We mould small plastic toys and sell science kits to schools and museum shops.
We need a six-legged toy insect that walks on sunlight alone and that a child builds from a kit.

1. Volume is 100,000 kits a year.
2. The supply is 1 V and 0.075 W in full sun. There is no battery, and shade stops the toy.
3. In full sun it walks at least 70 mm/s on a hard, level floor, and it climbs a slope of 1 in 10.
4. It stays within 95 mm long, 70 mm wide and 85 mm high at every setting, flexible feelers not counted. At least 5 mm stays clear under the belly, for grit and paving joints.
5. It weighs no more than 45 g complete.
6. The sun-collecting surface sets by hand to at least three angles over at least 40 degrees, and stays there while the toy walks. When it is fully raised, its free end takes an upward push of 10 N.
7. A ten-year-old builds it by hand, without screws, wet glue or soldering.
8. Part of the drive can be seen turning from outside, since teachers use it to explain the machine.
9. It is used dry and must pass EN 71-1 toy safety. No shaft end may be exposed.
10. The packed kit costs us no more than 3 euros to make.
11. Our tool room builds tools that open in one straight line, without side cores. Our packing line has time for one pressing job per kit.

---

## What 75 milliwatts must do

At 1 V and 75 mA, a coreless solar motor with 0.67 mN m per ampere and 15 mA of idle current gives 0.67 × 0.060 = 0.040 mN m at about 9,000 rpm. The 45 g limit makes the weight 0.44 N.

With soles 15 mm from the axle, one turn of the legs covers 2π × 15 = 94 mm. Two needs then fix the reduction from motor to legs:

- **Speed.** 70 mm/s is 45 rpm, so the ratio may be at most 9,000 / 45 = 200.
- **Torque.** The slope needs 2.1 mN m, worked out below. With half the power lost in the gears, the ratio must be at least 2.1 / (0.040 × 0.5) = 105.

I choose 153.6, which gives 59 rpm, 92 mm/s and 0.040 × 153.6 × 0.5 = 3.1 mN m over all three axles.

## Legs that only turn

Swinging legs on cranks need a crank pin and a guide each, so twelve more rubbing joints. Three-spoke wheel-legs only turn. The right leg of each axle stands half a step from the left one, and the middle pair half a step from the others, so three feet always share the load.

Bare spoke tips would change over 30 degrees from plumb, with a lever of 15 × sin 30° = 7.5 mm. On the slope that takes 0.44 × (7.5 + 1.3) = 3.9 mN m, more than there is. A curved sole of 24 mm radius with a leading toe cuts the lever to 9 × sin 20.7° = 3.2 mm. The slope then takes 0.44 × (3.2 + 1.5) = 2.1 mN m, and the body bobs by about 0.8 mm.

The toes reach almost 16 mm, but the axles stand only 18.8 mm apart, so neighbouring legs overlap in side view. There are three ways out:

| Option | At the brief's limits | Result |
|---|---|---|
| Shorten the legs to 9.4 mm | Belly clearance falls from 7.3 to 1.7 mm | Fails 5 mm |
| Spread the axles to 32 mm | 64 + 31.6 = 95.6 mm over the feet | Fails 95 mm |
| Set the middle legs 6.5 mm further out | 61 mm wide, 1.4 mm between passing feet | Chosen |

## A reduction that fits between the axles

A worm drive is compact, but at a 5 degree lead and a friction of 0.2 its efficiency is about 0.3. Even at the highest ratio allowed, that leaves 0.040 × 200 × 0.3 = 2.4 mN m for a slope that needs 2.1, before the other gears take their share. Spur gears stay.

The gears inside make 4 × 4 × 4 × 4.5 = 288. Three stages would need wheels of about 53 teeth, 13 mm in radius at module 0.5. The axles cross the body 11.5 mm from the output shaft, so only 10.5 mm is free. Four stages keep the largest wheel at 9.3 mm.

Across the body, the motor and its pinion take 20.4 of the 20.6 mm inside and leave no room for leads. So the motor lies along the body and drives a 32-tooth crown gear. The crown gear and one compound gear share a 1.5 mm shaft, and the other compound gear has the second.

## The gears people see

Outside the left flank, a 15-tooth gear on the output shaft drives the front and middle axles through 8-tooth pinions. The middle pinion drives a 15-tooth idler, and the idler drives the rear axle. All axles turn the same way, 15/8 times as fast as the output shaft, and 288 / 1.875 = 153.6. Module 1 makes the teeth easy to see. At stall the axles get 3.6 mN m, so even if one pinion carried it all, its teeth would see 3.6 / 4 = 0.9 N.

Plain holes carry the axles. Friction takes about 0.44 × 0.2 × 1 = 0.09 mN m of the 3.1, so ball bearings would add cost for nothing.

## A body split so that every hole draws

A tub with a lid would need side cores for its cross holes. I split the body on its centre plane, so all bearings, pegs and seats lie along the tool's opening. The walls are 1.2 mm thick.

The short shafts are pressed into the right shell and stand upright while the gears go on. Funnels in the left shell then catch their free ends.

## Keeping six legs in step

Each axle end has a flat, and each hub a D-shaped bore. In the geared leg the flat lies a quarter turn from a spoke, so the same leg turned over for the other end stands half a step on. One tool serves four places. The right-hand pinions do no work, which I accept for the cost target. Ticks on the right flank show where the flats point when the three axles are in step.

A hub slides on and grips only the last 2 mm of knurl. A 1 mm floor hides the shaft's end.

## Holding the panel at an angle

The panel is 38 × 24 mm. Friction in a tight plastic hinge pin would depend on moulding scatter. Instead, a nose on the carrier clicks over three beads on a spring leaf in the right shell. The beads lift the leaf by 0.3 mm and give four settings: 17 and 1 degrees below level, and 15.5 and 32 above.

The stop at 35 degrees bears 7.4 mm from the hinge. A push of 10 N at 50 mm puts 10 × 50 / 7.4 = 68 N on it. This is why the hinge pins are 3 mm thick and only 2.7 mm long, and why two spars carry the load past the window for the leads.

## Materials and processes

| Pieces | Material | Process | What it asks of the shape |
|---|---|---|---|
| Shells, legs, feet, outer gears, carrier, eye cups, collar, feeler holder | ABS | Injection moulding | Draft, straight draw, crush ribs in sockets for plastic pegs |
| Motor pinion, crown, compound and output gears | Acetal | Injection moulding | Gates off the thrust faces |
| Axles and shafts | C10C steel, nickel plated | Cut wire, with flats and knurls | Ends chamfered to find their holes |
| Feelers | PA6 filament, 0.8 mm | Set by heat | Hooked root, rounded tip |
| Panel pad | Foam tape | Die cutting | Flat, rounded corners |

Acetal goes into the hidden gearbox, where the crown gear runs on steel at 2,250 rpm. The outer gears and pinions turn at 59 rpm at most and can be ABS.

We buy the panel and motor wired together, and the self-adhesive eyes.

## Leads, building and opening

The leads loop through the carrier's window, which gives the hinge its slack. Two notches in the shell's rim pinch them, and a fork keeps them above the motor.

1. Seat the feelers and their holder, the short shafts and the crown gear in the right shell.
2. Press the pinion on the motor, pass the motor through the carrier's window and stick down the panel. Lay the pair in together.
3. Add the compound gears, the output gear on its shaft (our one pressing job) and the idler's collar.
4. Close the left shell, and push on the drive gear and the idler.
5. Slide in the axles and the middle pinion. Add the legs with their feet on, the middle ones last, then the eye cups and the eyes.

To open it, pull off the left legs, middle pinion and drive gear, then part the shells. The idler comes away with the left one.

## Check against the brief

| Need | Verdict |
|---|---|
| 100,000 a year | Not shown: 18 straight-draw moulds and shafts cut from wire suit it, but cavities and cycle times must be worked out, first for the feet, at 900,000 left and 900,000 right ones a year |
| 1 V, 0.075 W, stops in shade | To be tested: panel and motor ratings are estimates |
| 70 mm/s | To be tested: 92 mm/s calculated |
| Slope of 1 in 10 | To be tested: 3.1 mN m against 2.1 |
| 95 × 70 × 85 mm | Met: about 84 × 61 × 74 mm, panel fully raised for height |
| 5 mm under the belly | Met: 7.3 mm |
| 45 g | To be tested: about 35 g estimated |
| Three angles over 40 degrees | Met: four over 48.75 degrees |
| Angle holds while walking | To be tested |
| 10 N on the raised panel | To be tested: sharp corners may start to yield at about 13 N, and need radii if they give way sooner |
| Built by hand by a ten-year-old | Not met yet: no screws, wet glue or soldering, but the push fits must be eased, see below |
| Drive visible | Met: two large gears and three pinions |
| Dry use, EN 71-1, no exposed shaft ends | Shaft ends met, all covered; EN 71-1 to be tested |
| 3 euros | Not costed; the shared leg, plain bearings and push fits serve it, but panel, motor, mouldings and packing must be priced before release |
| No side cores, one pressing job | Met: all 18 moulds draw straight, and we press only the output gear |

Weak spots:

- **Push forces.** With the fit of the other plastic pegs, the idler might need about 54 N to seat in its collar, which is hard for a child. So the collar's three crush ribs close only 0.1 mm inside the stem, not 0.2. Flattened 0.31 mm wide over 2.3 mm, at 45 N/mm² and a friction of 0.3, they take 3 × 0.31 × 2.3 × 45 × 0.3 = 29 N. The tight land that centres the stem adds about 14 N. That makes 43 N, still a firm push for a child. The shells' four pegs keep the 0.2 mm. Their ribs alone take 3 × 0.41 × 2.2 × 45 × 0.3 = 37 N each, or about 150 N if all four go in at once. That is too much for a child, so these ribs must become shallower and also go from two of the sockets, since either change alone still leaves over 70 N. The 18 feet and two eye cups also have the 0.2 mm, at about 40 N each for the ribs, and should be eased with them. Before release, tests must show that a ten-year-old can close the shells and push the gear home, and that the collar still holds it in.
- **Short tooth overlap.** The outer pinions are undercut, which leaves a contact ratio of only about 0.9. Tooth tips must bridge the gaps, so the legs may turn a little unevenly and bearing play must stay small. This stays open: the outer teeth need a profile shift, as the hidden gears have, or the pinions more teeth, to bring the ratio above 1.
- **Balance.** The weight must stay within about 5 mm of the middle axle or the toy will nod. The slope uses up part of that. Where the weight lies must still be worked out, at all four panel settings and on the slope. If it is too far forward, the head and eye cups must get lighter.

design.py (build123d, millimetres) builds the pieces and their assembly, and ends with product, the parts list, where each made piece names the folder of its shop programs. Its other words: bodies: what moves as one, the first standing still; joins: how the copies of a body hold; joints: a tree, each at 0 in the pose drawn; holds_by: the pair that keeps a setting, or hand, or load; flexible: thin and springy; stops: copies that meet at the end of a range; couples: gears, screws, belts and cables; followers: pushed along until they touch; rolls: how it runs on the floor; cables: drawn only; order: each copy with the way it comes from, and how far; show: about six seconds of the product at work; along: threaded on before the wire is fixed; wobbles: wheels off centre; in_place: wound, tied or threaded where it sits; limbs: a latch, tab or flap that bends as part of its piece; yearly: how many are made in a year; spec: the ratings, loads, sizes and flows of such a product; drives: what moves each axis. Part 1 of 2:

FILE: design.py
"""Solar bug: a six-legged walker kit. One panel feeds one motor, which turns three axles with three-spoke wheel-legs."""
import functools
import math

from build123d import *

# The tail points to +x and the gear side to -y. Places in the side view are (x, z); "out" is measured from the seam.


def polar(centre, radius, degrees):
    return (centre[0] + radius * math.cos(math.radians(degrees)), centre[1] + radius * math.sin(math.radians(degrees)))


# Mouldings and fits
WALL = 1.2
RIB = 1.0
DRAFT, TOOTH_DRAFT = 1.0, 0.6
TAPER = math.tan(math.radians(DRAFT))
LEAD_IN = 0.3
CRUSH, CRUSH_RIBS, CRUSH_RIB_D = 0.2, 3, 0.6  # a socket's crush ribs close this much inside its plastic peg
LAND_TIGHT, LAND_L = 0.02, 1.4  # the land at the socket's far end centres the peg
ON_KNURL, KNURL_L = 0.01, 2  # a hub grips only this short knurl, whose undrawn crests stand 0.08 over the shaft; a thumb seats it
SEAT_PLAY, SEAT_GUIDE_L = 0.06, 6  # before the knurl the hub slides on its shaft
SLIP = 0.15  # a pocket, slot or socket is this much larger than what it locates
PLAY = 0.15  # a running hole is this much larger than its shaft
GAP = 0.2  # between faces that only pass each other
FLOAT = 0.3  # end float of the axles, each side

# Axles and outer gears
AXLE_D = 2.0
ACROSS_FLAT = 1.6  # inside the hubs the shafts are D-shaped, so each leg goes on at one angle only
MARK_R, MARK_L = 3.4, 1.4  # a tick behind each axle on the right flank: with all three flats at their ticks the legs are in step
LEG_PINION = dict(module=1, teeth=8, shift=0, root=2.6, tip=5.05, thin=0.06, crown=0.1)
SIDE_GEAR = dict(module=1, teeth=15, shift=0, root=6.1, tip=8.5, thin=0.06, crown=0.1)  # the deep roots pass what is left of a trimmed gate
MESH = SIDE_GEAR["module"] * (SIDE_GEAR["teeth"] + LEG_PINION["teeth"]) / 2
MESH_ANGLE = 35.2  # at this slope of the lines of centres the teeth bring all three pinions to the same phase
SOLE_R = 15
MIDDLE = (0, SOLE_R)
OUTPUT, IDLER = polar(MIDDLE, MESH, 180 - MESH_ANGLE), polar(MIDDLE, MESH, MESH_ANGLE)
FRONT, REAR = polar(OUTPUT, MESH, 180 + MESH_ANGLE), polar(IDLER, MESH, -MESH_ANGLE)
PINION_PHASE = 15  # from a spoke to the nearest tooth
PINION_OUT, MIDDLE_PINION_FACE = 13.2, 17.4  # the front and rear feet sweep past that face
GEAR_OUT, GEAR_T = 13.6, 3.3
GEAR_DISH_D, GEAR_DISH_DEPTH = 10, 1.6
GEAR_BUTTON_D, GEAR_BUTTON_TOP_D, GEAR_BUTTON_H = 5.2, 4, 1.2
STEM_D, STEM_L = 4.5, 17.5
STEM_PLAY = 0.2  # one moulding runs in another
STEM_SEAT_D, STEM_END_D, STEM_CORE_D = 4.1, 3.8, 2
COLLAR_CRUSH = 0.1  # shallower crush ribs than in the other sockets, since a child pushes the stem home
STEM_STOP_D = 2.4  # the right shell's boss is cored only this wide, so the stem stops on a floor as it is pressed into its collar
COLLAR_D, COLLAR_L, COLLAR_OUT = 7, 3, -0.5
KEY_W, KEY_H = 1.4, 1.6
PINION_PLAY = 0.1  # the middle pinion slides on its axle

# Shells. Each row is a point of the outline at the seam and the point of the flat flank that it rounds over to
FLANK = 11.5
SKIN = [
    ((40, 21), (38, 21)), ((35, 35), (33, 32)), ((20, 40), (19, 36.5)), ((6, 41.5), (5, 37.5)),  # cut away by the back and tail
    ((-5, 44.3), (-6, 38.4)), ((-14.3, 48.6), (-15, 39.8)), ((-24.2, 53.5), (-24, 41.3)), ((-31, 54.8), (-29, 42)),  # hump and crown
    ((-36.6, 53.8), (-32, 41.7)), ((-40.5, 50.9), (-33.6, 40.6)), ((-43.5, 45.3), (-34.5, 38.6)), ((-44.5, 37.8), (-34.8, 35.5)),  # brow and nose
    ((-43.6, 30.6), (-34.6, 30)), ((-41.2, 24.1), (-33.6, 24.5)), ((-36.7, 17.9), (-31.6, 18.9)), ((-31.3, 13), (-28.6, 14.5)),  # chin
    ((-25.6, 9.7), (-24.5, 11.4)), ((-19.6, 7.9), (-19.3, 9.6)), ((-13, 7.3), (-13, 8.9)), ((-4, 7.5), (-4, 9.1)),  # belly
    ((8, 8.1), (8, 9.7)), ((20, 8.9), (20, 10.5)), ((32, 10.5), (31.5, 12)),
]
SKIN_SWEEP = 80  # how much of a quarter ellipse lies between seam and flank
BACK = [(-12.6, 53.0), (-6.9, 37.5), (29.2, 31.0), (23.5, 9.6), (5.0, 5.0)]  # slope of the hump, flat back, tail
TAIL_R, BACK_EDGE = 4.2, 0.4
GROOVE_IN, GROOVE_W, GROOVE_DEPTH = 0.4, 0.5, 0.3
POSTS = [(-38.5, 33), (-18, 42.5), (21.5, 25.5), (9.5, 13.8)]
SOCKET_DEPTHS = [8.4, 9, 10.2, 10.2]  # cored down to the wall
POST_D, PEG_D, PEG_L = 4, 2.1, 3
BOSS_D, BOSS_OUT = 4.4, 7.8
OUTPUT_BOSS_D, OUTPUT_BOSS_OUT = 4, 4.5  # long enough to hold the output shaft upright in the open right shell
CAP_D, CAP_H = 5.5, 1.3
LEAD_NOTCHES, LEAD_NOTCH_W, LEAD_NOTCH_OUT = (-2.6, -0.6), 0.5, 1.2  # the right shell's rim pinches each lead

# Eyes
EYE = (-31.3, 47.7)
CUP_R, CUP_BOWL = 10.9, 8  # half axes of the bowl
CUP_FLOOR_OUT, CUP_WAIST_OUT, CUP_RIM_OUT = 4.8, 11.8, 13.7
CUP_MOUTH_R = 9.7
EYE_PEG_D, EYE_PEG_L, EYE_PEG_CORE_D = 3.9, 4.5, 1.4
EYE_SOCKET_L = 3
EYE_OUT, EYE_D, EYE_RIM_T, EYE_DOME_H = 11.8, 19, 0.8, 0.8
PUPIL_D, PUPIL_T, PUPIL_DROP, PUPIL_ANGLE = 11.5, 0.25, 3.1, -120

# Antennae
ANTENNA_ROOT, ANTENNA_LEAN, ANTENNA_OUT = (-35.2, 54), 26, 1.8
ANTENNA_D, ANTENNA_TIP_R = 0.8, 0.3
ANTENNA_SEAT = ANTENNA_D + SLIP
HOOK_L, HOOK_R, HOOK_GROOVE_H = 1.5, 1, 1.3  # a hook at the root lies under the holder
# Each step: straight length, turn about the filament, angle and radius of the bend
ANTENNA_STEPS = [(HOOK_L - HOOK_R, 0, 90, HOOK_R), (4.1, -170, 17, 19), (0, -43, 78, 22), (0, -38, 64, 18), (0, 121, 25, 170)]
HOLDER_L, HOLDER_W, HOLDER_T = 7, 4.9, 1.5
RIDGE_L, RIDGE_W, RIDGE_H, RIDGE_SLOPE = 6, 2.5, 2.0, 9

# Panel carrier: u runs from the hinge to the tail, h up from the hinge
HINGE = (-11.9, 44.3)
TILT, TILT_LOW, TILT_HIGH = 15.5, -17, 35
HINGE_BOSS_D, HINGE_BOSS_OUT, HINGE_BOSS_EDGE = 5, 11.2, 0.5
HINGE_DIMPLE_D, HINGE_DIMPLE_OUT = 2.8, 9.8
HINGE_PIN_D, HINGE_PIN_OUT = 3, 8.7  # short and stout, for the load at the stop
BARREL_D, BARREL_OUT = 4.5, 6
HINGE_GAP = [(-14.3, 52), (-14.8, 43.5), (-13.3, 38.5), (-6.5, 38.5), (-6.5, 52)]
NECK_U, NECK_TOP = 4.4, 1.9
CHEEK_W = 3  # along its two edges the neck is as deep as the spars, and ties them to the stop lug
STOP_BACK = [(2.2, 0), (-0.7, -6.6), (-0.87, -7.4)]  # a lug as wide as the barrel ends the lift on both shells, in line with the back's wall
STOP_BEAM, STOP_BEAM_T, STOP_BEAM_H = (-7.1, 34.6), 1.1, 4.8  # a rib under the corner that the lug bears on
NOSE, NOSE_R, NOSE_W, NOSE_OUT = (-1.5, -7.6), 0.55, 3, 1.8  # a nose under the lug clicks over the beads of a leaf in the right shell
CLICK = (TILT - TILT_LOW) / 2  # from one setting to the next
BEADS, BEAD_R, BEAD_LIFT = 3, 1.4, 0.3  # shallow beads, with ramps of 29 degrees; the leaf is relaxed at a setting and bends so far at each
LEAF_T, LEAF_SWEEP = 1, 45
LEAF_R = math.hypot(*NOSE) + NOSE_R + 0.05
BEAD_CIRCLE_R = math.hypot(*NOSE) + NOSE_R + BEAD_R - BEAD_LIFT
LEAF_ANGLE = math.degrees(math.atan2(NOSE[1], NOSE[0])) + TILT_LOW + CLICK * BEADS / 2
DECK_FRONT, DECK_REAR, DECK_TOP, DECK_UNDER = (3.2, 14.6), (47.6, 13.5), 1.4, -1.2  # (u, half width)
SKIRT_FRONT, SKIRT_REAR = (6, 18.2, -5.0), (51, 15.1, -2.1)  # (u, half width, h)
SKIRT_FLARE, SKIRT_REAR_FLARE = 32, 48
RECESS_U, RECESS_L, RECESS_W, RECESS_FLOOR = 6, 38.8, 24.7, -0.1
WINDOW_L, WINDOW_W = 11.5, 13.6
WINDOW_CORNER = 4.4
SPAR_W, SPAR_DEPTH, SPAR_FRONT, SPAR_END = 2.4, 2.4, 4.2, 36  # a frame under the deck carries the hinge's load round the window
PAD_L, PAD_W, PAD_T, PAD_R = 24, 20, 1, 1
PANEL_L, PANEL_W, PANEL_T, PANEL_EDGE = 38, 24, 2, 1.2
CELL_L, CELL_W, CELL_T = 34.5, 20.6, 0.4
FINGERS, FINGER_PITCH, FINGER_W, BUS_W, BUS_U, SILVER_T = 8, 2.5, 0.3, 1.2, -16, 0.1
SOLDER_U, SOLDER_OUT, SOLDER_D = -16, 1.5, 2

# Legs and feet
SPOKES = 3
SPOKE_OUT, MIDDLE_STEP = 18.4, 6.5
SPOKE_W, SPOKE_T, SPOKE_R, SPOKE_EDGE = 2.6, 3.8, 10.4, 0.5
HUB_D, HUB_L, HUB_MOUTH_D, HUB_MOUTH_DEPTH, HUB_FLOOR = 4.8, 5.6, 2.5, 2.5, 1.0
HUB_FACE_D, HUB_CHAMFER_L = 3.5, 0.8
TOE_PEG_D, TOE_PEG_L, TOE_PEG_Z, TOE_RIB_W = 2.5, 3.2, 2.2, 1.4
FOOT_W, HEEL_L, FOOT_EDGE = 5.1, 4.9, 0.5
SOLE_CURVE, TOE_L, TOE_T, INSTEP_T = 24, 8.5, 1.8, 2.4
LEG_TURN = 2
AXLE_L = 2 * (SPOKE_OUT + HUB_L - HUB_MOUTH_DEPTH - HUB_FLOOR)
LONG_AXLE_L = AXLE_L + 2 * MIDDLE_STEP
FLAT_OUT = FLANK + FLOAT - 0.1  # the flats begin outside the bearings

# Hidden gearbox: motor pinion, crown gear, two compound gears, output gear. Tooth counts and places
PINION = dict(module=0.5, teeth=8, shift=0.45, root=1.6, tip=2.65, thin=0.05, crown=0)
WHEEL = dict(module=0.5, teeth=32, shift=-0.45, root=7.2, tip=8.3, thin=0.05, crown=0)
OUTPUT_WHEEL = dict(module=0.5, teeth=36, shift=-0.45, root=8.2, tip=9.3, thin=0.05, crown=0)
CROWN_TEETH, CROWN_IN_R, CROWN_OUT_R, CROWN_BACKLASH = 32, 7.7, 8.6, 0.1
CROWN_TIP, CROWN_ROOT, CROWN_WEB, CROWN_BACK = 1.7, 2.8, 3.2, 4.3  # from the motor's axis, with the crown's back on its boss, where the tooth force keeps it
CROWN_GUARD = 0.15  # a pad stands this far behind the crown's rim at the mesh
SHAFT_1 = polar(OUTPUT, PINION["module"] * (PINION["teeth"] + OUTPUT_WHEEL["teeth"]) / 2, 150)
SHAFT_2 = polar(SHAFT_1, PINION["module"] * (PINION["teeth"] + WHEEL["teeth"]) / 2, 190)
SHAFT_D, SHAFT_L, SHAFT_OUT, SHAFT_FLOAT = 1.5, 20, 10.4, 0.6  # the knurled end is pressed to the floor of a seat in the right shell
SHAFT_PLAY, SHAFT_FUNNEL = 0.04, 0.5  # the left shell's seat finds and steadies the free end
GEAR_BORE, GEAR_FLOAT = SHAFT_D + 0.1, 0.2
WHEEL_T, COMPOUND_L = 1.4, 5.4
FIRST_OUT, SECOND_OUT = -3.4, 0.3  # backs of the two orange gears
OUTPUT_OUT, OUTPUT_T, OUTPUT_HUB_D = 3.2, 1.8, 4.2
OUTPUT_SHAFT_OUT, OUTPUT_SHAFT_L = -11.5, 26.5

# Motor, lying along x behind the crown gear
MOTOR_D, MOTOR_L, MOTOR_SHAFT_D, MOTOR_SHAFT_L, MOTOR_NOSE_D = 6, 15, 0.8, 4.5, 2.2
MOTOR_Y, MOTOR_X = 3, SHAFT_1[0] + 11.6
MOTOR_PINION_L, MOTOR_BORE_L = 3.5, 2.6  # the teeth end clear of the can's front stop, wherever the can lies in its bed
MOTOR_TIGHT, MOTOR_GRIP_L = 0.04, 1.2  # only the end of the blind bore grips, so a thumb seats the pinion
SADDLES = (2.5, 10)  # behind the can's front
KEEPER_X, KEEPER_L = 9.5, 6  # a rib of the left shell keeps the can in them
LEAD_D, LEAD_APART = 0.6, 2
LEAD_FORK, LEAD_FORK_W, LEAD_FORK_OUT = (MOTOR_X + SADDLES[1], SHAFT_1[1] + 5), 1.1, 4.2  # a slot in the rear saddle holds the leads above the motor
LEAD_LOOP_U, LEAD_LOOP_D = 14, 3.8  # a loop in the carrier's window is the slack for the hinge


# ---------------------------------------------------------------- shared features

def turned(*profile):
    """A solid of revolution about Z through (r, z) points."""
    with BuildPart() as solid:
        with BuildSketch(Plane.XZ):
            with BuildLine():
                Polyline(*profile, close=True)
            make_face()
        revolve(axis=Axis.Z)
    return solid.part


def post(d, tip, root):
    """A round boss or core pin, d across at its tip, which widens by the draft to its root."""
    return turned((0, tip), (d / 2, tip), (d / 2 + abs(root - tip) * TAPER, root), (0, root))


def bore(d, mouth, end):
    """A straight hole with a lead-in at its mouth."""
    lead = math.copysign(LEAD_IN, end - mouth)
    return turned((0, mouth), (d / 2 + LEAD_IN, mouth), (d / 2, mouth + lead), (d / 2, end), (0, end))


def crush_rib(tip, root):
    """A thin round rib with a lead-in at its tip."""
    r = CRUSH_RIB_D / 2
    return turned((0, tip), (r / 3, tip), (r, tip + math.copysign(LEAD_IN, root - tip)), (r, root), (0, root))


def socket(d, mouth, end, crush=CRUSH):
    """A hole for a plastic peg d across: crush ribs that the peg flattens, then a short land."""
    lead = math.copysign(LEAD_IN, end - mouth)
    land, wide, narrow = end - math.copysign(LAND_L, lead), (d + SLIP) / 2, (d - LAND_TIGHT) / 2
    with BuildPart() as hole:
        add(turned((0, mouth), (wide + LEAD_IN, mouth), (wide, mouth + lead), (wide, land - lead), (narrow, land), (narrow, end), (0, end)))
        with PolarLocations((d - crush + CRUSH_RIB_D) / 2, CRUSH_RIBS, start_angle=90):
            add(crush_rib(mouth + lead, end), mode=Mode.SUBTRACT)
    return hole.part


def peg(d, root, tip):
    """A straight pin with a lead-in at its tip."""
    lead = math.copysign(LEAD_IN, tip - root)
    return turned((0, root), (d / 2, root), (d / 2, tip - lead), (d / 2 - LEAD_IN, tip), (0, tip))


def rib(length, width, tip, root):
    """A rib or blade, length by width at its tip, with draft to its root."""
    with BuildPart() as solid:
        with BuildSketch(Plane((0, 0, root), x_dir=(1, 0, 0), z_dir=(0, 0, tip - root))):
            Rectangle(length + 2 * abs(root - tip) * TAPER, width + 2 * abs(root - tip) * TAPER)
        extrude(amount=abs(root - tip), taper=DRAFT)
    return solid.part


def notch(width, length, mouth, end):
    """A slot, width across X, with a lead-in along both sides of its mouth."""
    lead, half = math.copysign(LEAD_IN, end - mouth), width / 2
    side = [(half + LEAD_IN, mouth), (half + abs(end - mouth) * TAPER / 2, mouth + lead), (half, end)]
    with BuildPart() as slot:
        with BuildSketch(Plane.XZ):
            with BuildLine():
                Polyline(*side, *[(-x, z) for x, z in side[::-1]], close=True)
            make_face()
        extrude(amount=length / 2, both=True)
    return slot.part


def stepped_bore(d, tight, play, grip, mouth, end):
    """The (r, z) points of a hole that slides over a steel shaft d across, and grips it only along the last stretch."""
    way, easy = math.copysign(1, end - mouth), (d + play) / 2
    lead = min(LEAD_IN, d / 4)
    deep = max(abs(end - mouth) - SEAT_GUIDE_L - lead, 0)
    wide = easy + deep * TAPER / 2
    taper = [(easy, end - way * SEAT_GUIDE_L)] if deep else []
    return [(wide + lead, mouth), (wide, mouth + way * lead), *taper, (easy, end - way * (grip + lead)), ((d - tight) / 2, end - way * grip), ((d - tight) / 2, end)]


def round_hole(points):
    return turned((0, points[0][1]), *points, (0, points[-1][1]))


def funnel_seat(d, lead, mouth, throat, end):
    """A hole that catches a shaft's end, narrows by the draft, and is d across from its throat on."""
    wide = d / 2 + (throat - mouth) * TAPER
    return round_hole([(wide + lead, mouth), (wide, mouth + lead), (d / 2, throat), (d / 2, end)])


def d_hole(points):
    """A hole through (r, z) points, with the shaft's flat on +X."""
    with BuildPart() as hole:
        add(round_hole(points))
        with BuildSketch(Plane.XZ):
            with BuildLine():
                Polyline((-AXLE_D, points[0][1]), *[(r - AXLE_D + ACROSS_FLAT, z) for r, z in points], (-AXLE_D, points[-1][1]), close=True)
            make_face()
        extrude(amount=AXLE_D, both=True, mode=Mode.INTERSECT)
    return hole.part


def knurl_seat(mouth, end):
    return stepped_bore(AXLE_D, ON_KNURL, SEAT_PLAY, KNURL_L, mouth, end)


def half_tooth(gear, r):
    """Half the angle that a 20 degree involute tooth covers at radius r, undercut as its rack leaves it."""
    m, z, shift, pressure = gear["module"], gear["teeth"], gear["shift"], math.radians(20)
    pitch, involute = m * z / 2, lambda a: math.tan(a) - a
    base, deepest = pitch * math.cos(pressure), pitch - m * (1 - shift)
    thick = m * (math.pi / 2 + 2 * shift * math.tan(pressure)) - gear["thin"]
    flank = thick / (2 * pitch) + involute(pressure) - involute(math.acos(min(base / r, 1)))
    if r > base:
        return flank
    run = math.sqrt(max(r * r - deepest * deepest, 0))
    gap = (m * (math.pi / 4 - math.tan(pressure)) + gear["thin"] / 2 - run) / pitch + math.atan(run / deepest)
    return min(flank, math.pi / z - gap)


def gear_outline(gear, lean=0.0):
    """The toothed outline, with a tooth on +X; lean takes the draft off all round."""
    z, root, top = gear["teeth"], gear["root"], gear["tip"] - gear["crown"]
    flank = [(r - lean, math.degrees(half_tooth(gear, r) - lean / r)) for r in (root + (top - root) * k / 6 for k in range(7))]
    with BuildSketch() as outline:
        with BuildLine():
            for middle in (360 * k / z for k in range(z)):
                rise, fall = ([polar((0, 0), r, middle + way * a) for r, a in flank] for way in (-1, 1))
                Spline(*rise)
                ThreePointArc(rise[-1], polar((0, 0), gear["tip"] - lean, middle), fall[-1])
                Spline(*fall[::-1])
                ThreePointArc(fall[0], polar((0, 0), root - lean, middle + 180 / z), polar((0, 0), root - lean, middle + 360 / z - flank[0][1]))
        make_face()
    return outline.sketch.face()


def teeth(gear, wide, narrow, draft=0.0):
    """A toothed disc between two heights; with draft it is smaller at the second."""
    with BuildPart() as disc:
        if draft:
            lean = abs(narrow - wide) * math.tan(math.radians(draft))
            loft([Pos(0, 0, wide) * gear_outline(gear), Pos(0, 0, narrow) * gear_outline(gear, lean)], ruled=True)
        else:
            extrude(Pos(0, 0, wide) * gear_outline(gear), amount=narrow - wide, dir=(0, 0, 1))
    return disc.part


def meshed(driver, at, angle, follower, to):
    """The angle at which the follower stands when the driver stands at its angle."""
    line = math.degrees(math.atan2(to[1] - at[1], to[0] - at[0]))
    return (line + 180 + (180 - (angle - line) * driver["teeth"]) / follower["teeth"]) % (360 / follower["teeth"])


# ---------------------------------------------------------------- shells: X along the body, Y up, Z out from the seam

def contour(rounded, inset):
    """A closed line round the body, a fraction of the way from the seam's outline to the flank's; inset(depth) moves it inward."""
    seam, flank = ([Vector(row[k]) for row in SKIN] for k in (0, 1))
    middle = [(a + b) / 2 for a, b in zip(seam, flank)]
    steps = [0]
    for a, b in zip(middle, middle[1:] + middle[:1]):
        steps.append(steps[-1] + (b - a).length)
    line = Edge.make_spline([a + (b - a) * rounded for a, b in zip(seam, flank)], periodic=True, parameters=steps)
    points = []
    for a, b in zip(seam, flank):
        point = a + (b - a) * rounded
        points.append(point + Vector(0, 0, 1).cross(line.tangent_at(point)) * inset((b - a).length))
    return Face(Wire([Edge.make_spline(points, periodic=True, parameters=steps)]))


def pillow(wall):
    """Head, belly and flank in one loft, or the room that lies a wall inside them."""
    sections, last = [], math.radians(SKIN_SWEEP)
    for turn in (last * k / 8 for k in range(9)):
        z, rounded = (FLANK - wall) * math.sin(turn) / math.sin(last), (1 - math.cos(turn)) / (1 - math.cos(last))
        inset = lambda depth: wall * (1 - rounded * min(depth / 9, 0.7)) + 1.5 * TAPER * z * (1 - rounded)
        sections.append(Pos(0, 0, z) * contour(rounded, inset))
    with BuildPart() as solid:
        loft(sections)
    return solid.part


def before_back(wall):
    """All that lies before the hump's slope, under the flat back and before the tail."""
    with BuildPart() as solid:
        with BuildSketch() as side:
            with BuildLine():
                Polyline((BACK[0][0], 60), (-50, 60), (-50, 0), (BACK[-1][0], 0), *BACK[::-1], close=True)
            make_face()
            if wall:
                offset(amount=-wall, kind=Kind.INTERSECTION)
            fillet(side.vertices().sort_by(Axis.X)[-2:], TAIL_R - wall)
        extrude(amount=FLANK + 1, taper=DRAFT)
    return solid.part


def bowl(grow, top):
    """The eye cup's outside, grown all round, up to a height."""
    r, deep, floor = CUP_R + grow, CUP_BOWL + grow, CUP_FLOOR_OUT - grow
    with BuildPart() as solid:
        with BuildSketch(Plane.XZ):
            with Locations((0, CUP_WAIST_OUT)):
                Ellipse(r, deep)
            with Locations((0, floor)):
                Rectangle(2 * r, top - floor, align=(Align.MIN, Align.MIN), mode=Mode.INTERSECT)
        revolve(axis=Axis.Z)
    return solid.part


def hinge_boss():
    with BuildPart() as boss:
        add(post(HINGE_BOSS_D, HINGE_BOSS_OUT, BARREL_OUT + GAP))
        chamfer(boss.edges().group_by(Axis.Z)[-1], HINGE_BOSS_EDGE)
    return boss.part


HOLDER_PLACE = Pos(*ANTENNA_ROOT) * Rot(0, 0, ANTENNA_LEAN)


@functools.cache
def shell_outside():
    """What both shells show from outside."""
    with BuildPart() as skin:
        add(pillow(0))
        add(before_back(0), mode=Mode.INTERSECT)
        fillet([e for e in skin.faces().sort_by(Axis.Z)[-1].edges() if e.geom_type != GeomType.BSPLINE], BACK_EDGE)
        # the line round the flank
        edge, inner = (contour(1, lambda depth: GROOVE_IN + step) for step in (0, GROOVE_W))
        extrude(Pos(0, 0, FLANK - GROOVE_DEPTH) * (edge - inner), amount=1, dir=(0, 0, 1), mode=Mode.SUBTRACT)
        with Locations(EYE):
            add(bowl(0.1, CUP_WAIST_OUT), mode=Mode.SUBTRACT)
            add(post(2 * EYE_PEG_D, CUP_FLOOR_OUT, CUP_FLOOR_OUT - 0.5))  # the cup stops on this pad
            add(peg(EYE_PEG_D, CUP_FLOOR_OUT, CUP_FLOOR_OUT + EYE_PEG_L))
            add(post(EYE_PEG_CORE_D, CUP_FLOOR_OUT + 0.5, FLANK), mode=Mode.SUBTRACT)
        with Locations(HINGE):
            add(hinge_boss())
            add(post(HINGE_DIMPLE_D, HINGE_DIMPLE_OUT, HINGE_BOSS_OUT), mode=Mode.SUBTRACT)
    return skin.part


def shell_skin(left):
    """One shell, solid."""
    with BuildPart() as skin:
        add(shell_outside())
        if not left:
            with Locations(OUTPUT):
                add(post(CAP_D, FLANK + CAP_H, FLANK - 0.5))  # closes the output shaft's bearing
            with Locations(*[polar(place, MARK_R, 0) for place in (FRONT, MIDDLE, REAR)]):
                add(rib(MARK_L, GROOVE_W, FLANK - GROOVE_DEPTH, FLANK), mode=Mode.SUBTRACT)
    return skin.part


@functools.cache
def shell_hollow():
    """The room that both shells have, with the hinge's gap and stop, the holder's pocket and the axles' bearings"""
    with BuildPart() as room:
        add(pillow(WALL))
        add(before_back(WALL), mode=Mode.INTERSECT)
        with Locations(EYE):
            add(bowl(0.1 + WALL, CUP_WAIST_OUT), mode=Mode.SUBTRACT)
        with Locations(HOLDER_PLACE * Pos(0, -RIDGE_H - HOLDER_T + 1.4)):
            add(rib(HOLDER_W + 2 * RIB + GAP, 5, 0, FLANK), mode=Mode.SUBTRACT)
        with Locations(HOLDER_PLACE * Pos(0, -RIDGE_H - HOLDER_T / 2)):
            add(rib(HOLDER_W + SLIP, HOLDER_T + SLIP, HOLDER_L / 2 + SLIP, 0))
        with Locations(HOLDER_PLACE * Pos(0, -RIDGE_H / 2)):
            add(rib(RIDGE_W + SLIP, RIDGE_H + 1.5, RIDGE_L / 2 + SLIP, 0))
        with Locations(HINGE):
            add(post(HINGE_PIN_D + 2 * WALL, BARREL_OUT, FLANK), mode=Mode.SUBTRACT)
        with BuildSketch():
            with BuildLine():
                Polyline(*HINGE_GAP, close=True)
            make_face()
        extrude(amount=BARREL_OUT + GAP, taper=DRAFT)
        with Locations(HINGE):
            add(bore(HINGE_PIN_D + PLAY, BARREL_OUT + GAP, HINGE_PIN_OUT + GAP))
        with Locations(STOP_BEAM):
            add(rib(STOP_BEAM_T, STOP_BEAM_H, 0, FLANK), mode=Mode.SUBTRACT)
        with Locations(FRONT, MIDDLE, REAR):
            add(post(BOSS_D, BOSS_OUT, FLANK), mode=Mode.SUBTRACT)
            add(bore(AXLE_D + PLAY, BOSS_OUT, FLANK - 1))
    return room.part


def left_room():
    """Inside of the left shell: bearings, shaft seats, the idler's sleeve, posts and the motor's keeper"""
    floor, sleeve = FLANK - WALL, COLLAR_OUT + COLLAR_L + GEAR_FLOAT
    with BuildPart() as room:
        add(shell_hollow())
        with Locations(*POSTS):
            add(post(PEG_D + 0.2, 0, FLANK), mode=Mode.SUBTRACT)
        with Locations(OUTPUT):
            add(post(BOSS_D, BOSS_OUT, FLANK), mode=Mode.SUBTRACT)
            add(bore(AXLE_D + PLAY, BOSS_OUT, FLANK - 1))
        for place, back in ((SHAFT_1, SECOND_OUT), (SHAFT_2, FIRST_OUT)):
            end = back + COMPOUND_L + GEAR_FLOAT
            with Locations(place):
                add(post(SHAFT_D + 2 * RIB + 0.2, end, FLANK), mode=Mode.SUBTRACT)
                add(funnel_seat(SHAFT_D + SHAFT_PLAY, SHAFT_FUNNEL, end, SHAFT_L - SHAFT_OUT - LAND_L, SHAFT_L - SHAFT_OUT + SHAFT_FLOAT))
        with Locations(IDLER):
            add(post(COLLAR_D, sleeve, FLANK), mode=Mode.SUBTRACT)
            add(post(STEM_D + STEM_PLAY, floor - 1, sleeve))
        with Locations((MOTOR_X + KEEPER_X, SHAFT_1[1])):
            add(rib(KEEPER_L, RIB, MOTOR_D / 2 - MOTOR_Y + SLIP, FLANK), mode=Mode.SUBTRACT)
    return room.part


def right_room():
    """Inside of the right shell: sockets, shaft seats, the collar's nest, the motor's saddles, the leads' notches and the hinge's leaf"""
    nest, crown = GEAR_FLOAT - COLLAR_OUT, MOTOR_Y + CROWN_BACK
    with BuildPart() as room:
        add(shell_hollow())
        with Locations(*POSTS):
            add(post(POST_D, 0, FLANK), mode=Mode.SUBTRACT)
            add(socket(PEG_D, 0, PEG_L + 0.3))
        for place, depth in zip(POSTS, SOCKET_DEPTHS):
            with Locations(place):
                add(post(PEG_D - 0.4, depth, PEG_L))
        with Locations(OUTPUT):
            add(post(OUTPUT_BOSS_D, OUTPUT_BOSS_OUT, FLANK), mode=Mode.SUBTRACT)
            add(funnel_seat(AXLE_D + PLAY, LEAD_IN, OUTPUT_BOSS_OUT, BOSS_OUT, FLANK + CAP_H - WALL))
        with Locations(Pos(*SHAFT_2) * Pos(-SHAFT_D - 0.1, 0)):
            add(rib(RIB, 2.4, GEAR_FLOAT - FIRST_OUT, BOSS_OUT + 1), mode=Mode.SUBTRACT)  # carries the first orange gear clear of the crown
        for place, top in ((SHAFT_1, crown), (SHAFT_2, BOSS_OUT)):
            with Locations(place):
                add(post(BOSS_D, top, FLANK), mode=Mode.SUBTRACT)
                add(round_hole(stepped_bore(SHAFT_D, ON_KNURL, SHAFT_PLAY, LAND_L, top, SHAFT_OUT)))
        with Locations(polar(SHAFT_1, CROWN_IN_R, 0)):
            add(rib(RIB, 2, crown + CROWN_GUARD, FLANK), mode=Mode.SUBTRACT)
        with Locations(IDLER):
            add(post(STEM_END_D + 2 * RIB, nest, FLANK), mode=Mode.SUBTRACT)
            with PolarLocations(COLLAR_D / 2 + 0.8, 3, start_angle=50):
                add(rib(RIB, RIB, nest - 2, FLANK), mode=Mode.SUBTRACT)
            with PolarLocations(COLLAR_D / 2 - 0.1, 3, start_angle=50):
                add(rib(RIB + 0.6, RIB - 0.1, nest, FLANK), mode=Mode.SUBTRACT)
            add(bore(STEM_END_D + STEM_PLAY, nest, STEM_L - GEAR_OUT + GEAR_FLOAT))
            add(post(STEM_STOP_D, FLANK - WALL, nest + 2))
        add(motor_bed(), mode=Mode.SUBTRACT)
        with Locations(*[on_back(x) for x in LEAD_NOTCHES]):
            add(notch(LEAD_NOTCH_W, 2 * WALL, 0, LEAD_NOTCH_OUT))
        add(hinge_leaf(), mode=Mode.SUBTRACT)
    return room.part


def on_back(x):
    """The middle of the flat back's wall at x."""
    (x0, z0), (x1, z1) = BACK[1:3]
    return (x, z0 + (x - x0) * (z1 - z0) / (x1 - x0) - WALL / 2)


def leaf_section(lean):
    """A curved strip about the hinge, with a bead between each two settings; lean is the draft all round."""
    half, outer = LEAF_SWEEP / 2 + math.degrees(lean / LEAF_R), LEAF_R + LEAF_T + lean
    with BuildSketch() as section:
        Circle(outer)
        Circle(LEAF_R - lean, mode=Mode.SUBTRACT)
        with Locations(*[Rot(0, 0, LEAF_ANGLE + CLICK * (k - (BEADS - 1) / 2)) * Pos(BEAD_CIRCLE_R, 0) for k in range(BEADS)]):
            Circle(BEAD_R + lean)
        Circle(outer, mode=Mode.INTERSECT)
        Polygon((0, 0), *[polar((0, 0), 2 * outer, LEAF_ANGLE + way * half) for way in (-1, 1)], align=None, mode=Mode.INTERSECT)
    return section.sketch.face()


def hinge_leaf():
    """A leaf spring that stands on the flank under the hinge"""
    with BuildPart() as leaf:
        loft([Pos(*HINGE, z) * leaf_section(z * TAPER * 0.6) for z in (0, FLANK)], ruled=True)
    return leaf.part


def motor_bed():
    """Two saddles whose crush ribs pinch the motor's can, a stop at each end of it, and the leads' fork"""
    seat, top = (MOTOR_D - LAND_TIGHT) / 2, MOTOR_Y - 1.2
    low, high = SHAFT_1[1] - MOTOR_D / 2 - WALL, BACK[1][1]
    with BuildPart() as bed:
        with Locations(*[(MOTOR_X + x, (low + high) / 2) for x in SADDLES]):
            add(rib(RIB, high - low, top, FLANK))  # they run up into the back's wall
        with BuildSketch(Plane.YZ.offset(MOTOR_X)):
            with Locations((SHAFT_1[1], MOTOR_Y)):
                Circle(seat)
                Polygon((-seat, 0), (-seat - LEAD_IN, -2), (seat + LEAD_IN, -2), (seat, 0), align=None)
        extrude(amount=MOTOR_L, mode=Mode.SUBTRACT)
        with Locations(*[(MOTOR_X + x, SHAFT_1[1] + side * (MOTOR_D - CRUSH + CRUSH_RIB_D) / 2) for x in SADDLES for side in (-1, 1)]):
            add(crush_rib(MOTOR_Y - 0.6, MOTOR_Y + 1.5))
        with Locations(*[(MOTOR_X + x, SHAFT_1[1]) for x in (-SLIP - RIB / 2, MOTOR_L + SLIP + RIB / 2)]):
            add(rib(RIB, 3, MOTOR_Y + 1.8, FLANK))
        with Locations(Pos(*LEAD_FORK) * Rot(0, 0, 90)):
            add(notch(LEAD_FORK_W, 2 * RIB, top, LEAD_FORK_OUT), mode=Mode.SUBTRACT)
    return bed.part


def shell_mouths(left):
    """The outer ends of the holes through the flank, with their lead-ins."""
    holes = [(place, AXLE_D + PLAY, 1) for place in (FRONT, MIDDLE, REAR)] + [(OUTPUT, AXLE_D + PLAY, 1), (IDLER, STEM_D + STEM_PLAY, WALL + 1)] * left
    return [Pos(*place) * bore(d, FLANK, FLANK - depth) for place, d, depth in holes]


def shell_pegs():
    """What the left shell carries across the seam"""
    return [Pos(*place) * peg(PEG_D, 0, -PEG_L) for place in POSTS]


def make_left_shell():
    with BuildPart() as shell:
        add(shell_skin(True))
        add(left_room(), mode=Mode.SUBTRACT)
        add(shell_mouths(True), mode=Mode.SUBTRACT)
        add(shell_pegs())
    return shell.part


def make_right_shell():
    with BuildPart() as shell:
        add(shell_skin(False))
        add(right_room(), mode=Mode.SUBTRACT)
        add(shell_mouths(False), mode=Mode.SUBTRACT)
        mirror(about=Plane.XY, mode=Mode.REPLACE)
    return shell.part


# ---------------------------------------------------------------- head

def cup_room():
    """The eye cup's inside, less its hub and the four ribs that carry the eye."""
    floor = CUP_FLOOR_OUT + WALL
    with BuildPart() as room:
        add(bowl(-WALL, CUP_WAIST_OUT))
        add(turned((0, CUP_WAIST_OUT), (CUP_MOUTH_R, CUP_WAIST_OUT), (CUP_MOUTH_R + 0.05, CUP_RIM_OUT - LEAD_IN), (CUP_MOUTH_R + LEAD_IN, CUP_RIM_OUT), (0, CUP_RIM_OUT)))
        add(post(EYE_PEG_D + 2 * RIB + 0.2, EYE_OUT, floor - 1), mode=Mode.SUBTRACT)
        with PolarLocations(0, 2, angular_range=180):
            add(rib(2 * CUP_R, RIB, EYE_OUT, floor - 1), mode=Mode.SUBTRACT)
        add(post(EYE_PEG_D + GAP, CUP_FLOOR_OUT + EYE_SOCKET_L, EYE_OUT))
    return room.part


def make_eye_cup():
    with BuildPart() as cup:
        add(bowl(0, CUP_RIM_OUT))
        fillet(cup.edges().group_by(Axis.Z)[-1], 0.4)
        add(cup_room(), mode=Mode.SUBTRACT)
        add(socket(EYE_PEG_D, CUP_FLOOR_OUT, CUP_FLOOR_OUT + EYE_SOCKET_L), mode=Mode.SUBTRACT)
    return cup.part


def eye_dome(grow):
    with BuildPart() as dome:
        with BuildSketch(Plane.XZ):
            with BuildLine():
                Polyline((0, EYE_RIM_T + EYE_DOME_H + grow), (0, 0), (EYE_D / 2, 0), (EYE_D / 2, EYE_RIM_T + grow))
                TangentArc((0, EYE_RIM_T + EYE_DOME_H + grow), (EYE_D / 2, EYE_RIM_T + grow), tangent=(1, 0))
            make_face()
        revolve(axis=Axis.Z)
    return dome.part


def make_eye():
    with BuildPart() as eye:
        add(eye_dome(0))
    return eye.part


def make_eye_pupil():
    with BuildPart() as pupil:
        with Locations((PUPIL_DROP, 0)):
            Cylinder(PUPIL_D / 2, EYE_D)
        add(eye_dome(PUPIL_T), mode=Mode.INTERSECT)
        add(eye_dome(0), mode=Mode.SUBTRACT)
    return pupil.part


def make_antenna_holder():
    """Z runs along the antennae's roots; the ridge lies flush in the head's seam."""
    with BuildPart() as holder:
        with BuildSketch(Plane.XY.offset(-RIDGE_H)):
            Circle(HOLDER_L / 2)
            Rectangle(HOLDER_W, HOLDER_L, mode=Mode.INTERSECT)
        extrude(amount=-HOLDER_T)
        with BuildSketch(Plane.XY.offset(-RIDGE_H)):
            RectangleRounded(RIDGE_W, RIDGE_L, 0.2)
        extrude(amount=RIDGE_H + 1)
        with Locations(Rot(0, RIDGE_SLOPE, 0)):
            Box(2 * HOLDER_W, 2 * HOLDER_L, 2, align=(Align.CENTER, Align.CENTER, Align.MIN), mode=Mode.SUBTRACT)
        with Locations(*[(0, y) for y in (-ANTENNA_OUT, ANTENNA_OUT)]):
            Cylinder(ANTENNA_SEAT / 2, 4 * RIDGE_H, mode=Mode.SUBTRACT)
        with BuildSketch(Plane.XY.offset(-RIDGE_H - HOLDER_T)):
            SlotCenterToCenter(2 * ANTENNA_OUT, ANTENNA_SEAT, rotation=90)  # keeps the hooks from turning
        extrude(amount=HOOK_GROOVE_H, mode=Mode.SUBTRACT)
    return holder.part


def antenna_start(side):
    """The hook's tip, the way the filament leaves it, and the way it bends first; side 1 is the right one."""
    return Vector(0, -side * HOOK_L, ANTENNA_SEAT / 2), Vector(0, side, 0), Vector(0, 0, 1)


def antenna(side):
    """A nylon filament, set to its curve by heat: it rises along Z from its hook, sweeps out and back, and ends in a rounded tip."""
    point, heading, toward = antenna_start(side)
    root = Plane(point, z_dir=heading)
    with BuildPart() as filament:
        with BuildLine() as path:
            for straight, turn, angle, radius in ANTENNA_STEPS:
                if straight:
                    point = Line(point, point + heading * straight) @ 1
                toward = toward.rotate(Axis((0, 0, 0), heading), side * turn)
                about = Axis((0, 0, 0), heading.cross(toward))
                point = TangentArc(point, point + (toward - toward.rotate(about, angle)) * radius, tangent=heading) @ 1
                heading, toward = heading.rotate(about, angle), toward.rotate(about, angle)
        with BuildSketch(root):
            Circle(ANTENNA_D / 2)
        sweep(path=path.wire())
        fillet(filament.faces().filter_by(GeomType.PLANE).sort_by_distance(point)[0].edges(), ANTENNA_TIP_R)
    return filament.part


def make_left_antenna():
    return antenna(-1)


def make_right_antenna():
    return antenna(1)


# ---------------------------------------------------------------- panel carrier: X is u, Z is h

def deck(inset, front, top):
    """The carrier's flared body, or the room inside it."""
    low, slope = SKIRT_FRONT[2] - 1, (DECK_FRONT[1] - DECK_REAR[1]) / (DECK_REAR[0] - DECK_FRONT[0])
    with BuildPart() as solid:
        for h in (top, low):
            side, rear = ((DECK_TOP - h) * math.tan(math.radians(a)) - inset / math.cos(math.radians(a)) for a in (SKIRT_FLARE, SKIRT_REAR_FLARE))
            corners = [(u, DECK_FRONT[1] + side - slope * (u - DECK_FRONT[0])) for u in (front, DECK_REAR[0] + rear)]
            with BuildSketch(Plane.XY.offset(h)) as plan:
                Polygon(*[(u, -y) for u, y in corners], *corners[::-1], align=None)
                fillet(plan.vertices().group_by(Axis.X)[-1], 1)
        loft()
    return solid.part


def under_carrier(reach):
    """All that lies under the deck's front edge and the skirts' lower edge."""
    (u0, _, h0), (u1, _, h1) = SKIRT_FRONT, SKIRT_REAR
    with BuildPart() as solid:
        with BuildSketch(Plane.XZ):
            Polygon((-reach, 0), (-reach, -reach), (u1 + reach, -reach), (u1 + reach, h1), (u1, h1), (u0, h0), (DECK_FRONT[0], 0), align=None)
        extrude(amount=DECK_FRONT[1] + reach, both=True)
    return solid.part


def window(length, top):
    """The opening for the leads, or the room between the spars that continues it."""
    with BuildPart() as opening:
        with BuildSketch(Plane.XY.offset(top)) as plan:
            with Locations((RECESS_U + 0.2, 0)):
                Rectangle(length, WINDOW_W, align=(Align.MIN, Align.CENTER))
            chamfer(plan.vertices().group_by(Axis.X)[0], WINDOW_CORNER)
            fillet(plan.vertices(), 1.5)
        extrude(amount=DECK_UNDER - SPAR_DEPTH - top, taper=-DRAFT)
    return opening.part


def carrier_room():
    """The hollow under the deck, and the window for the leads."""
    with BuildPart() as room:
        add(deck(WALL, 0, 0))
        with Locations((RECESS_U - WALL, 0, DECK_UNDER)):
            Box(2 * RECESS_L, 2 * RECESS_W, DECK_TOP, align=(Align.MIN, Align.CENTER, Align.MIN), mode=Mode.SUBTRACT)  # the recess's floor
        add(spar_frame(), mode=Mode.SUBTRACT)
        add(window(WINDOW_L, RECESS_FLOOR))
    return room.part


def spar_frame():
    """A beam before the window, and a spar along each side of it that runs out toward the tail"""
    low = DECK_UNDER - SPAR_DEPTH
    with BuildPart() as frame:
        with BuildSketch(Plane.XZ):
            Polygon((SPAR_FRONT, 0), (SPAR_FRONT, DECK_UNDER), (RECESS_U, low), (RECESS_U + WINDOW_L / 2, low), (SPAR_END, DECK_UNDER), (SPAR_END, 0), align=None)
        extrude(amount=WINDOW_W / 2 + SPAR_W, both=True)
        add(window(SPAR_END, DECK_UNDER), mode=Mode.SUBTRACT)
    return frame.part


def hinge_pin():
    """Its flared root lies in the lead-in of the shell's bore"""
    r = HINGE_PIN_D / 2
    return turned((0, BARREL_OUT), (r + LEAD_IN, BARREL_OUT), (r, BARREL_OUT + LEAD_IN), (r, HINGE_PIN_OUT - LEAD_IN), (r - LEAD_IN, HINGE_PIN_OUT), (0, HINGE_PIN_OUT))


def stop_lug():
    """Hangs under the whole barrel; its tip meets the foot of the hump's wall from inside"""
    with BuildPart() as lug:
        for rear, h in STOP_BACK:
            lean = 0.05 - h * TAPER
            with BuildSketch(Plane.XY.offset(h)):
                with Locations((lean - BARREL_D / 2, 0)):
                    Rectangle(rear + BARREL_D / 2 - lean, 2 * (BARREL_OUT - lean), align=(Align.MIN, Align.CENTER))
        loft(ruled=True)
    return lug.part


def detent_nose():
    """Stands out from the stop lug's end; its rounded tip lies between the leaf's beads"""
    with BuildPart() as nose:
        with Locations((NOSE[0], NOSE_OUT - NOSE_W / 2)):
            add(rib(2 * NOSE_R + 0.02, NOSE_W, NOSE[1] - NOSE_R, NOSE[1] + 1))
        fillet(nose.edges().group_by(Axis.Z)[0], NOSE_R)
    return nose.part


def make_panel_carrier():
    (u0, y0, h0), (u1, y1, _) = SKIRT_FRONT, SKIRT_REAR
    with BuildPart() as carrier:
        add(deck(0, DECK_FRONT[0], DECK_TOP))
        with BuildSketch(Plane.XY.offset(h0)) as plan:
            Polygon((0, -y0), (u0, -y0), (u1, -y1), (u1, y1), (u0, y0), (0, y0), align=None)
            fillet(plan.vertices().group_by(Axis.X)[-1], 1.2)
        extrude(amount=DECK_TOP - h0 + 1, mode=Mode.INTERSECT)  # leaves a land round the skirts' edge
        add(under_carrier(10), mode=Mode.SUBTRACT)
        add(carrier_room(), mode=Mode.SUBTRACT)
        with BuildSketch(Plane.XY.offset(RECESS_FLOOR)):
            with Locations((RECESS_U + RECESS_L / 2, 0)):
                RectangleRounded(RECESS_L, RECESS_W, 0.8)
        extrude(amount=DECK_TOP - RECESS_FLOOR, mode=Mode.SUBTRACT)
        with BuildSketch(Plane.XZ):
            Circle(BARREL_D / 2)
            Polygon((0, DECK_UNDER), (RECESS_U - WALL, DECK_UNDER), (RECESS_U - WALL, 0), (NECK_U, 0), (NECK_U, NECK_TOP), (0, NECK_TOP), align=None)
        extrude(amount=BARREL_OUT, both=True)
        with Locations(*[(RECESS_U / 2, side * (BARREL_OUT - CHEEK_W / 2 - 0.15)) for side in (-1, 1)]):
            add(rib(RECESS_U, CHEEK_W, DECK_UNDER - SPAR_DEPTH, -0.5))
        with Locations(Rot(90, 0, 0), Rot(-90, 0, 0)):
            add(hinge_pin())
        add(stop_lug())
        add(detent_nose())
    return carrier.part


def make_foam_pad():
    with BuildPart() as pad:
        with BuildSketch():
            RectangleRounded(PAD_L, PAD_W, PAD_R)
        extrude(amount=PAD_T)
    return pad.part


def make_panel_conductors():
    """The silver fingers and bus bar on the cell, and the two solder pads on the back."""
    with BuildPart() as conductors:
        with BuildSketch(Plane.XY.offset(PANEL_T)):
            with GridLocations(0, FINGER_PITCH, 1, FINGERS):
                Rectangle(CELL_L - 0.6, FINGER_W)
            with Locations((BUS_U, 0)):
                Rectangle(BUS_W, CELL_W - 1)
        extrude(amount=-SILVER_T)
        with Locations((SOLDER_U, -SOLDER_OUT, SILVER_T / 2), (SOLDER_U, SOLDER_OUT, SILVER_T / 2)):
            Cylinder(SOLDER_D / 2, SILVER_T)
    return conductors.part


def make_panel_cell():
    with BuildPart() as cell:
        with BuildSketch(Plane.XY.offset(PANEL_T)):
            Rectangle(CELL_L, CELL_W)
        extrude(amount=-CELL_T)
        add(make_panel_conductors(), mode=Mode.SUBTRACT)
    return cell.part


def make_solar_panel():
    with BuildPart() as panel:
        with BuildSketch():
            Rectangle(PANEL_L, PANEL_W)
        extrude(amount=PANEL_T)
        fillet(panel.edges().group_by(Axis.Z)[-1], PANEL_EDGE)
        with BuildSketch(Plane.XY.offset(PANEL_T)):
            Rectangle(CELL_L, CELL_W)
        extrude(amount=-CELL_T, mode=Mode.SUBTRACT)
        with Locations((SOLDER_U, -SOLDER_OUT, SILVER_T / 2), (SOLDER_U, SOLDER_OUT, SILVER_T / 2)):
            Cylinder(SOLDER_D / 2, SILVER_T, mode=Mode.SUBTRACT)
    return panel.part


# ---------------------------------------------------------------- legs and feet: Z out along the axle from the spokes' inner face, a spoke on -Y

def spoke():
    with BuildPart() as arm:
        with BuildSketch(Plane.XZ) as section:
            Trapezoid(SPOKE_W, SPOKE_T, 90 - DRAFT, align=(Align.CENTER, Align.MIN))
            fillet(section.vertices().group_by(Axis.Y)[-1], SPOKE_EDGE)
        extrude(amount=SPOKE_R)
        with Locations(Pos(0, 0, TOE_PEG_Z) * Rot(90, 0, 0)):
            add(peg(TOE_PEG_D, SPOKE_R, SPOKE_R + TOE_PEG_L))
        with Locations((0, -SPOKE_R, 0)):
            Box(TOE_RIB_W, TOE_PEG_L - LEAD_IN, TOE_PEG_Z, align=(Align.CENTER, Align.MAX, Align.MIN))  # keys the foot
    return arm.part


def wheel_leg(inner, flat, pinion=False, keyed=False):
    """The bore's flat lies a quarter turn from a spoke, so a leg that is turned over for the other end of its axle stands half a step on."""
    r, shoulder = HUB_D / 2, HUB_L - HUB_CHAMFER_L
    with BuildPart() as leg:
        add(turned((0, inner), (r + inner * TAPER * 0.6, inner), (r, 0), (r - shoulder * TAPER * 0.6, shoulder), (HUB_FACE_D / 2, HUB_L), (0, HUB_L)))
        with PolarLocations(0, SPOKES):
            add(spoke())
        if pinion:
            with Locations(Rot(0, 0, PINION_PHASE)):
                add(teeth(LEG_PINION, 0, PINION_OUT - SPOKE_OUT, TOOTH_DRAFT))
        add(post(HUB_MOUTH_D - 0.1, HUB_L - HUB_MOUTH_DEPTH, HUB_L), mode=Mode.SUBTRACT)
        with Locations(Rot(0, 0, flat)):
            add(d_hole(knurl_seat(inner, HUB_L - HUB_MOUTH_DEPTH - HUB_FLOOR)), mode=Mode.SUBTRACT)
        if keyed:
            with Locations(Rot(0, 0, 90)):
                add(notch(KEY_W + SLIP, 2 * HUB_D, inner, inner + KEY_H + GAP), mode=Mode.SUBTRACT)
    return leg.part


LEG_INNER = FLANK + FLOAT - SPOKE_OUT


def make_geared_leg():
    return wheel_leg(LEG_INNER, flat=0, pinion=True)


def make_left_middle_leg():
    return wheel_leg(MIDDLE_PINION_FACE - SPOKE_OUT - MIDDLE_STEP, flat=180, keyed=True)


def make_right_middle_leg():
    with BuildPart() as leg:
        add(wheel_leg(LEG_INNER - MIDDLE_STEP, flat=180))
        add(post(HUB_MOUTH_D - 0.1, LEG_INNER, LEG_INNER - MIDDLE_STEP), mode=Mode.SUBTRACT)  # steps the long bore
    return leg.part


def foot_socket():
    """The keyhole that takes the spoke's peg and rib."""
    with BuildPart() as keyhole:
        with Locations(Pos(0, 0, TOE_PEG_Z) * Rot(90, 0, 0)):
            add(socket(TOE_PEG_D, SPOKE_R, SPOKE_R + TOE_PEG_L + 0.2))
        with Locations((0, -SPOKE_R, -1)):
            Box(TOE_RIB_W + SLIP, TOE_PEG_L + 0.2, TOE_PEG_Z + 1, align=(Align.CENTER, Align.MAX, Align.MIN))
    return keyhole.part


def sole(x):
    """The point of the sole's curve at x."""
    return (x, SOLE_CURVE - SOLE_R - math.sqrt(SOLE_CURVE ** 2 - x * x))

def foot(side):
    """A heel block and a curved sole whose toe leads; side -1 mirrors it for the right legs."""
    heel, lean = HEEL_L / 2, (SOLE_R - SPOKE_R) * TAPER
    with BuildPart() as shoe:
        with BuildSketch() as profile:
            with BuildLine():
                ThreePointArc(sole(-TOE_L), sole(0), sole(heel + lean))
                Polyline(sole(heel + lean), (heel, -SPOKE_R), (-heel, -SPOKE_R), (-heel - lean, INSTEP_T - SOLE_R), polar(sole(-TOE_L), TOE_T, 78), sole(-TOE_L))
            make_face()
            fillet([v for v in profile.vertices() if not (-HEEL_L < v.X < 0 and v.Y < -SPOKE_R - 1)], FOOT_EDGE + 0.1)
        extrude(amount=FOOT_W, dir=(0, 0, 1))
        with BuildSketch(Plane.YZ):
            Polygon((-SOLE_R, 0), (0, SOLE_R * TAPER * 0.7), (0, FOOT_W - SOLE_R * TAPER * 0.7), (-SOLE_R, FOOT_W), align=None)
        extrude(amount=SOLE_R, both=True, mode=Mode.INTERSECT)
        fillet([edge for k in (0, -1) for edge in shoe.faces().sort_by(Axis.Z)[k].edges()], FOOT_EDGE)
        add(foot_socket(), mode=Mode.SUBTRACT)
        if side < 0:
            mirror(about=Plane.XY, mode=Mode.REPLACE)
    return shoe.part


def make_left_foot():
    return foot(1)


def make_right_foot():
    return foot(-1)


# ---------------------------------------------------------------- outer gears: Z out from the gear's back

def side_gear():
    floor = GEAR_T - GEAR_DISH_DEPTH
    with BuildPart() as gear:
        add(teeth(SIDE_GEAR, 0, GEAR_T, TOOTH_DRAFT))
        add(post(GEAR_DISH_D, floor, GEAR_T), mode=Mode.SUBTRACT)
        with Locations((0, 0, floor)):
            Cone(GEAR_BUTTON_D / 2, GEAR_BUTTON_TOP_D / 2, GEAR_BUTTON_H, align=(Align.CENTER, Align.CENTER, Align.MIN))
    return gear.part


def make_drive_gear():
    hub = FLANK + FLOAT - GEAR_OUT
    with BuildPart() as gear:
        add(side_gear())
        add(post(STEM_D, hub, 0))
        add(d_hole(knurl_seat(hub, OUTPUT_SHAFT_OUT + OUTPUT_SHAFT_L - GEAR_OUT)), mode=Mode.SUBTRACT)
    return gear.part


def stem_core():
    """Cores the idler's stem out"""
    return turned((0, -0.5), (STEM_CORE_D / 2 - STEM_L * TAPER / 2, -0.5), (STEM_CORE_D / 2, -STEM_L), (0, -STEM_L))


def make_idler_gear():
    shoulder, r = COLLAR_OUT + COLLAR_L - GEAR_OUT, STEM_D / 2
    with BuildPart() as gear:
        add(side_gear())
        add(turned((0, 0), (r + 0.03, 0), (r - 0.08, shoulder), (0, shoulder)))
        add(peg(STEM_SEAT_D, shoulder, shoulder - COLLAR_L - 0.1))
        add(peg(STEM_END_D, shoulder, -STEM_L))  # runs in the right shell
        add(stem_core(), mode=Mode.SUBTRACT)
    return gear.part


def make_idler_collar():
    with BuildPart() as collar:
        add(post(COLLAR_D - 0.1, 0, COLLAR_L))
        add(socket(STEM_SEAT_D, COLLAR_L, 0, COLLAR_CRUSH), mode=Mode.SUBTRACT)
    return collar.part


def make_middle_pinion():
    """Z = 0 is the face that bears on the left middle leg; the two lugs key into that leg's hub, and the axle's flat lines them up."""
    back, hub = PINION_OUT - MIDDLE_PINION_FACE, FLANK + FLOAT - MIDDLE_PINION_FACE
    r = (AXLE_D + PINION_PLAY) / 2
    with BuildPart() as pinion:
        with Locations(Rot(0, 0, PINION_PHASE)):
            add(teeth(LEG_PINION, 0, back, TOOTH_DRAFT))
        add(post(HUB_D - 0.2, hub, back))
        add(rib(HUB_D - 0.4, KEY_W, KEY_H, 0))
        chamfer(pinion.edges().group_by(Axis.Z)[-1].filter_by(Axis.X), LEAD_IN)
        add(d_hole([(r + LEAD_IN, hub), (r, hub + LEAD_IN), (r, KEY_H)]), mode=Mode.SUBTRACT)
    return pinion.part


# ---------------------------------------------------------------- hidden gears: Z out from the wheel's back

def make_motor_pinion():
    with BuildPart() as pinion:
        add(teeth(PINION, 0, MOTOR_PINION_L))
        add(round_hole(stepped_bore(MOTOR_SHAFT_D, MOTOR_TIGHT, SHAFT_PLAY, MOTOR_GRIP_L, 0, MOTOR_BORE_L)), mode=Mode.SUBTRACT)
    return pinion.part


def crown_tooth():
    """At each radius the tooth is the rack that the motor's pinion rolls on there."""
    base = PINION["module"] * PINION["teeth"] / 2 * math.cos(math.radians(20))
    with BuildPart() as tooth:
        for radius in (CROWN_IN_R, CROWN_OUT_R - 0.05):
            rolling = radius * PINION["teeth"] / CROWN_TEETH
            half = math.pi * radius / CROWN_TEETH - rolling * half_tooth(PINION, rolling) - CROWN_BACKLASH / 2
            root, tip = ((half + (level - rolling) * math.tan(math.acos(base / rolling)), CROWN_BACK - level) for level in (CROWN_ROOT, CROWN_TIP))
            with BuildSketch(Plane.YZ.offset(radius)):
                Polygon((-root[0], root[1]), root, tip, (-tip[0], tip[1]), align=None)
        loft()
    return tooth.part


CROWN_L = MOTOR_Y + CROWN_BACK + SECOND_OUT - GEAR_FLOAT


def make_crown_gear():
    web, rim = CROWN_BACK - CROWN_WEB, CROWN_BACK - CROWN_ROOT
    with BuildPart() as gear:
        add(turned((0, 0), (CROWN_OUT_R, 0), (CROWN_OUT_R, rim), (CROWN_IN_R - 0.2, rim), (CROWN_IN_R - 0.4, web), (0, web)))
        with PolarLocations(0, CROWN_TEETH):
            add(crown_tooth())
        add(teeth(PINION, web, CROWN_L))
        add(bore(GEAR_BORE, 0, CROWN_L), mode=Mode.SUBTRACT)
    return gear.part


def make_compound_gear():
    with BuildPart() as gear:
        add(teeth(WHEEL, 0, WHEEL_T))
        add(teeth(PINION, WHEEL_T, COMPOUND_L))
        add(bore(GEAR_BORE, 0, COMPOUND_L), mode=Mode.SUBTRACT)
    return gear.part


OUTPUT_L = BOSS_OUT - 2 * GEAR_FLOAT - OUTPUT_OUT


def make_output_gear():
    """The maker presses it on its shaft; the kit holds the two as one."""
    with BuildPart() as gear:
        add(teeth(OUTPUT_WHEEL, 0, OUTPUT_T))
        add(post(OUTPUT_HUB_D, OUTPUT_L, OUTPUT_T))
        add(round_hole(knurl_seat(OUTPUT_L, 0)), mode=Mode.SUBTRACT)
    return gear.part


# ---------------------------------------------------------------- shafts and motor

def shaft(d, length, flats=()):
    """flats: from where to where along it a flat lies on +X."""
    with BuildPart() as pin:
        Cylinder(d / 2, length, align=(Align.CENTER, Align.CENTER, Align.MIN))
        chamfer(pin.edges().filter_by(GeomType.CIRCLE), LEAD_IN)
        for start, end in flats:
            with Locations((ACROSS_FLAT - d / 2, 0, start)):
                Box(d, d, end - start, align=(Align.MIN, Align.CENTER, Align.MIN), mode=Mode.SUBTRACT)
    return pin.part


def axle_flats(length):
    """Both ends are flat on the same side, so an axle goes in either way round."""
    return [(0, length / 2 - FLAT_OUT), (length / 2 + FLAT_OUT, length)]


OUTPUT_FLATS = [(FLAT_OUT - OUTPUT_SHAFT_OUT, OUTPUT_SHAFT_L)]


def make_short_shaft():
    """Knurled at the end that stands in the right shell."""
    return shaft(SHAFT_D, SHAFT_L)


def make_output_shaft():
    """Knurled under the output gear; flat and knurled under the drive gear."""
    return shaft(AXLE_D, OUTPUT_SHAFT_L, OUTPUT_FLATS)
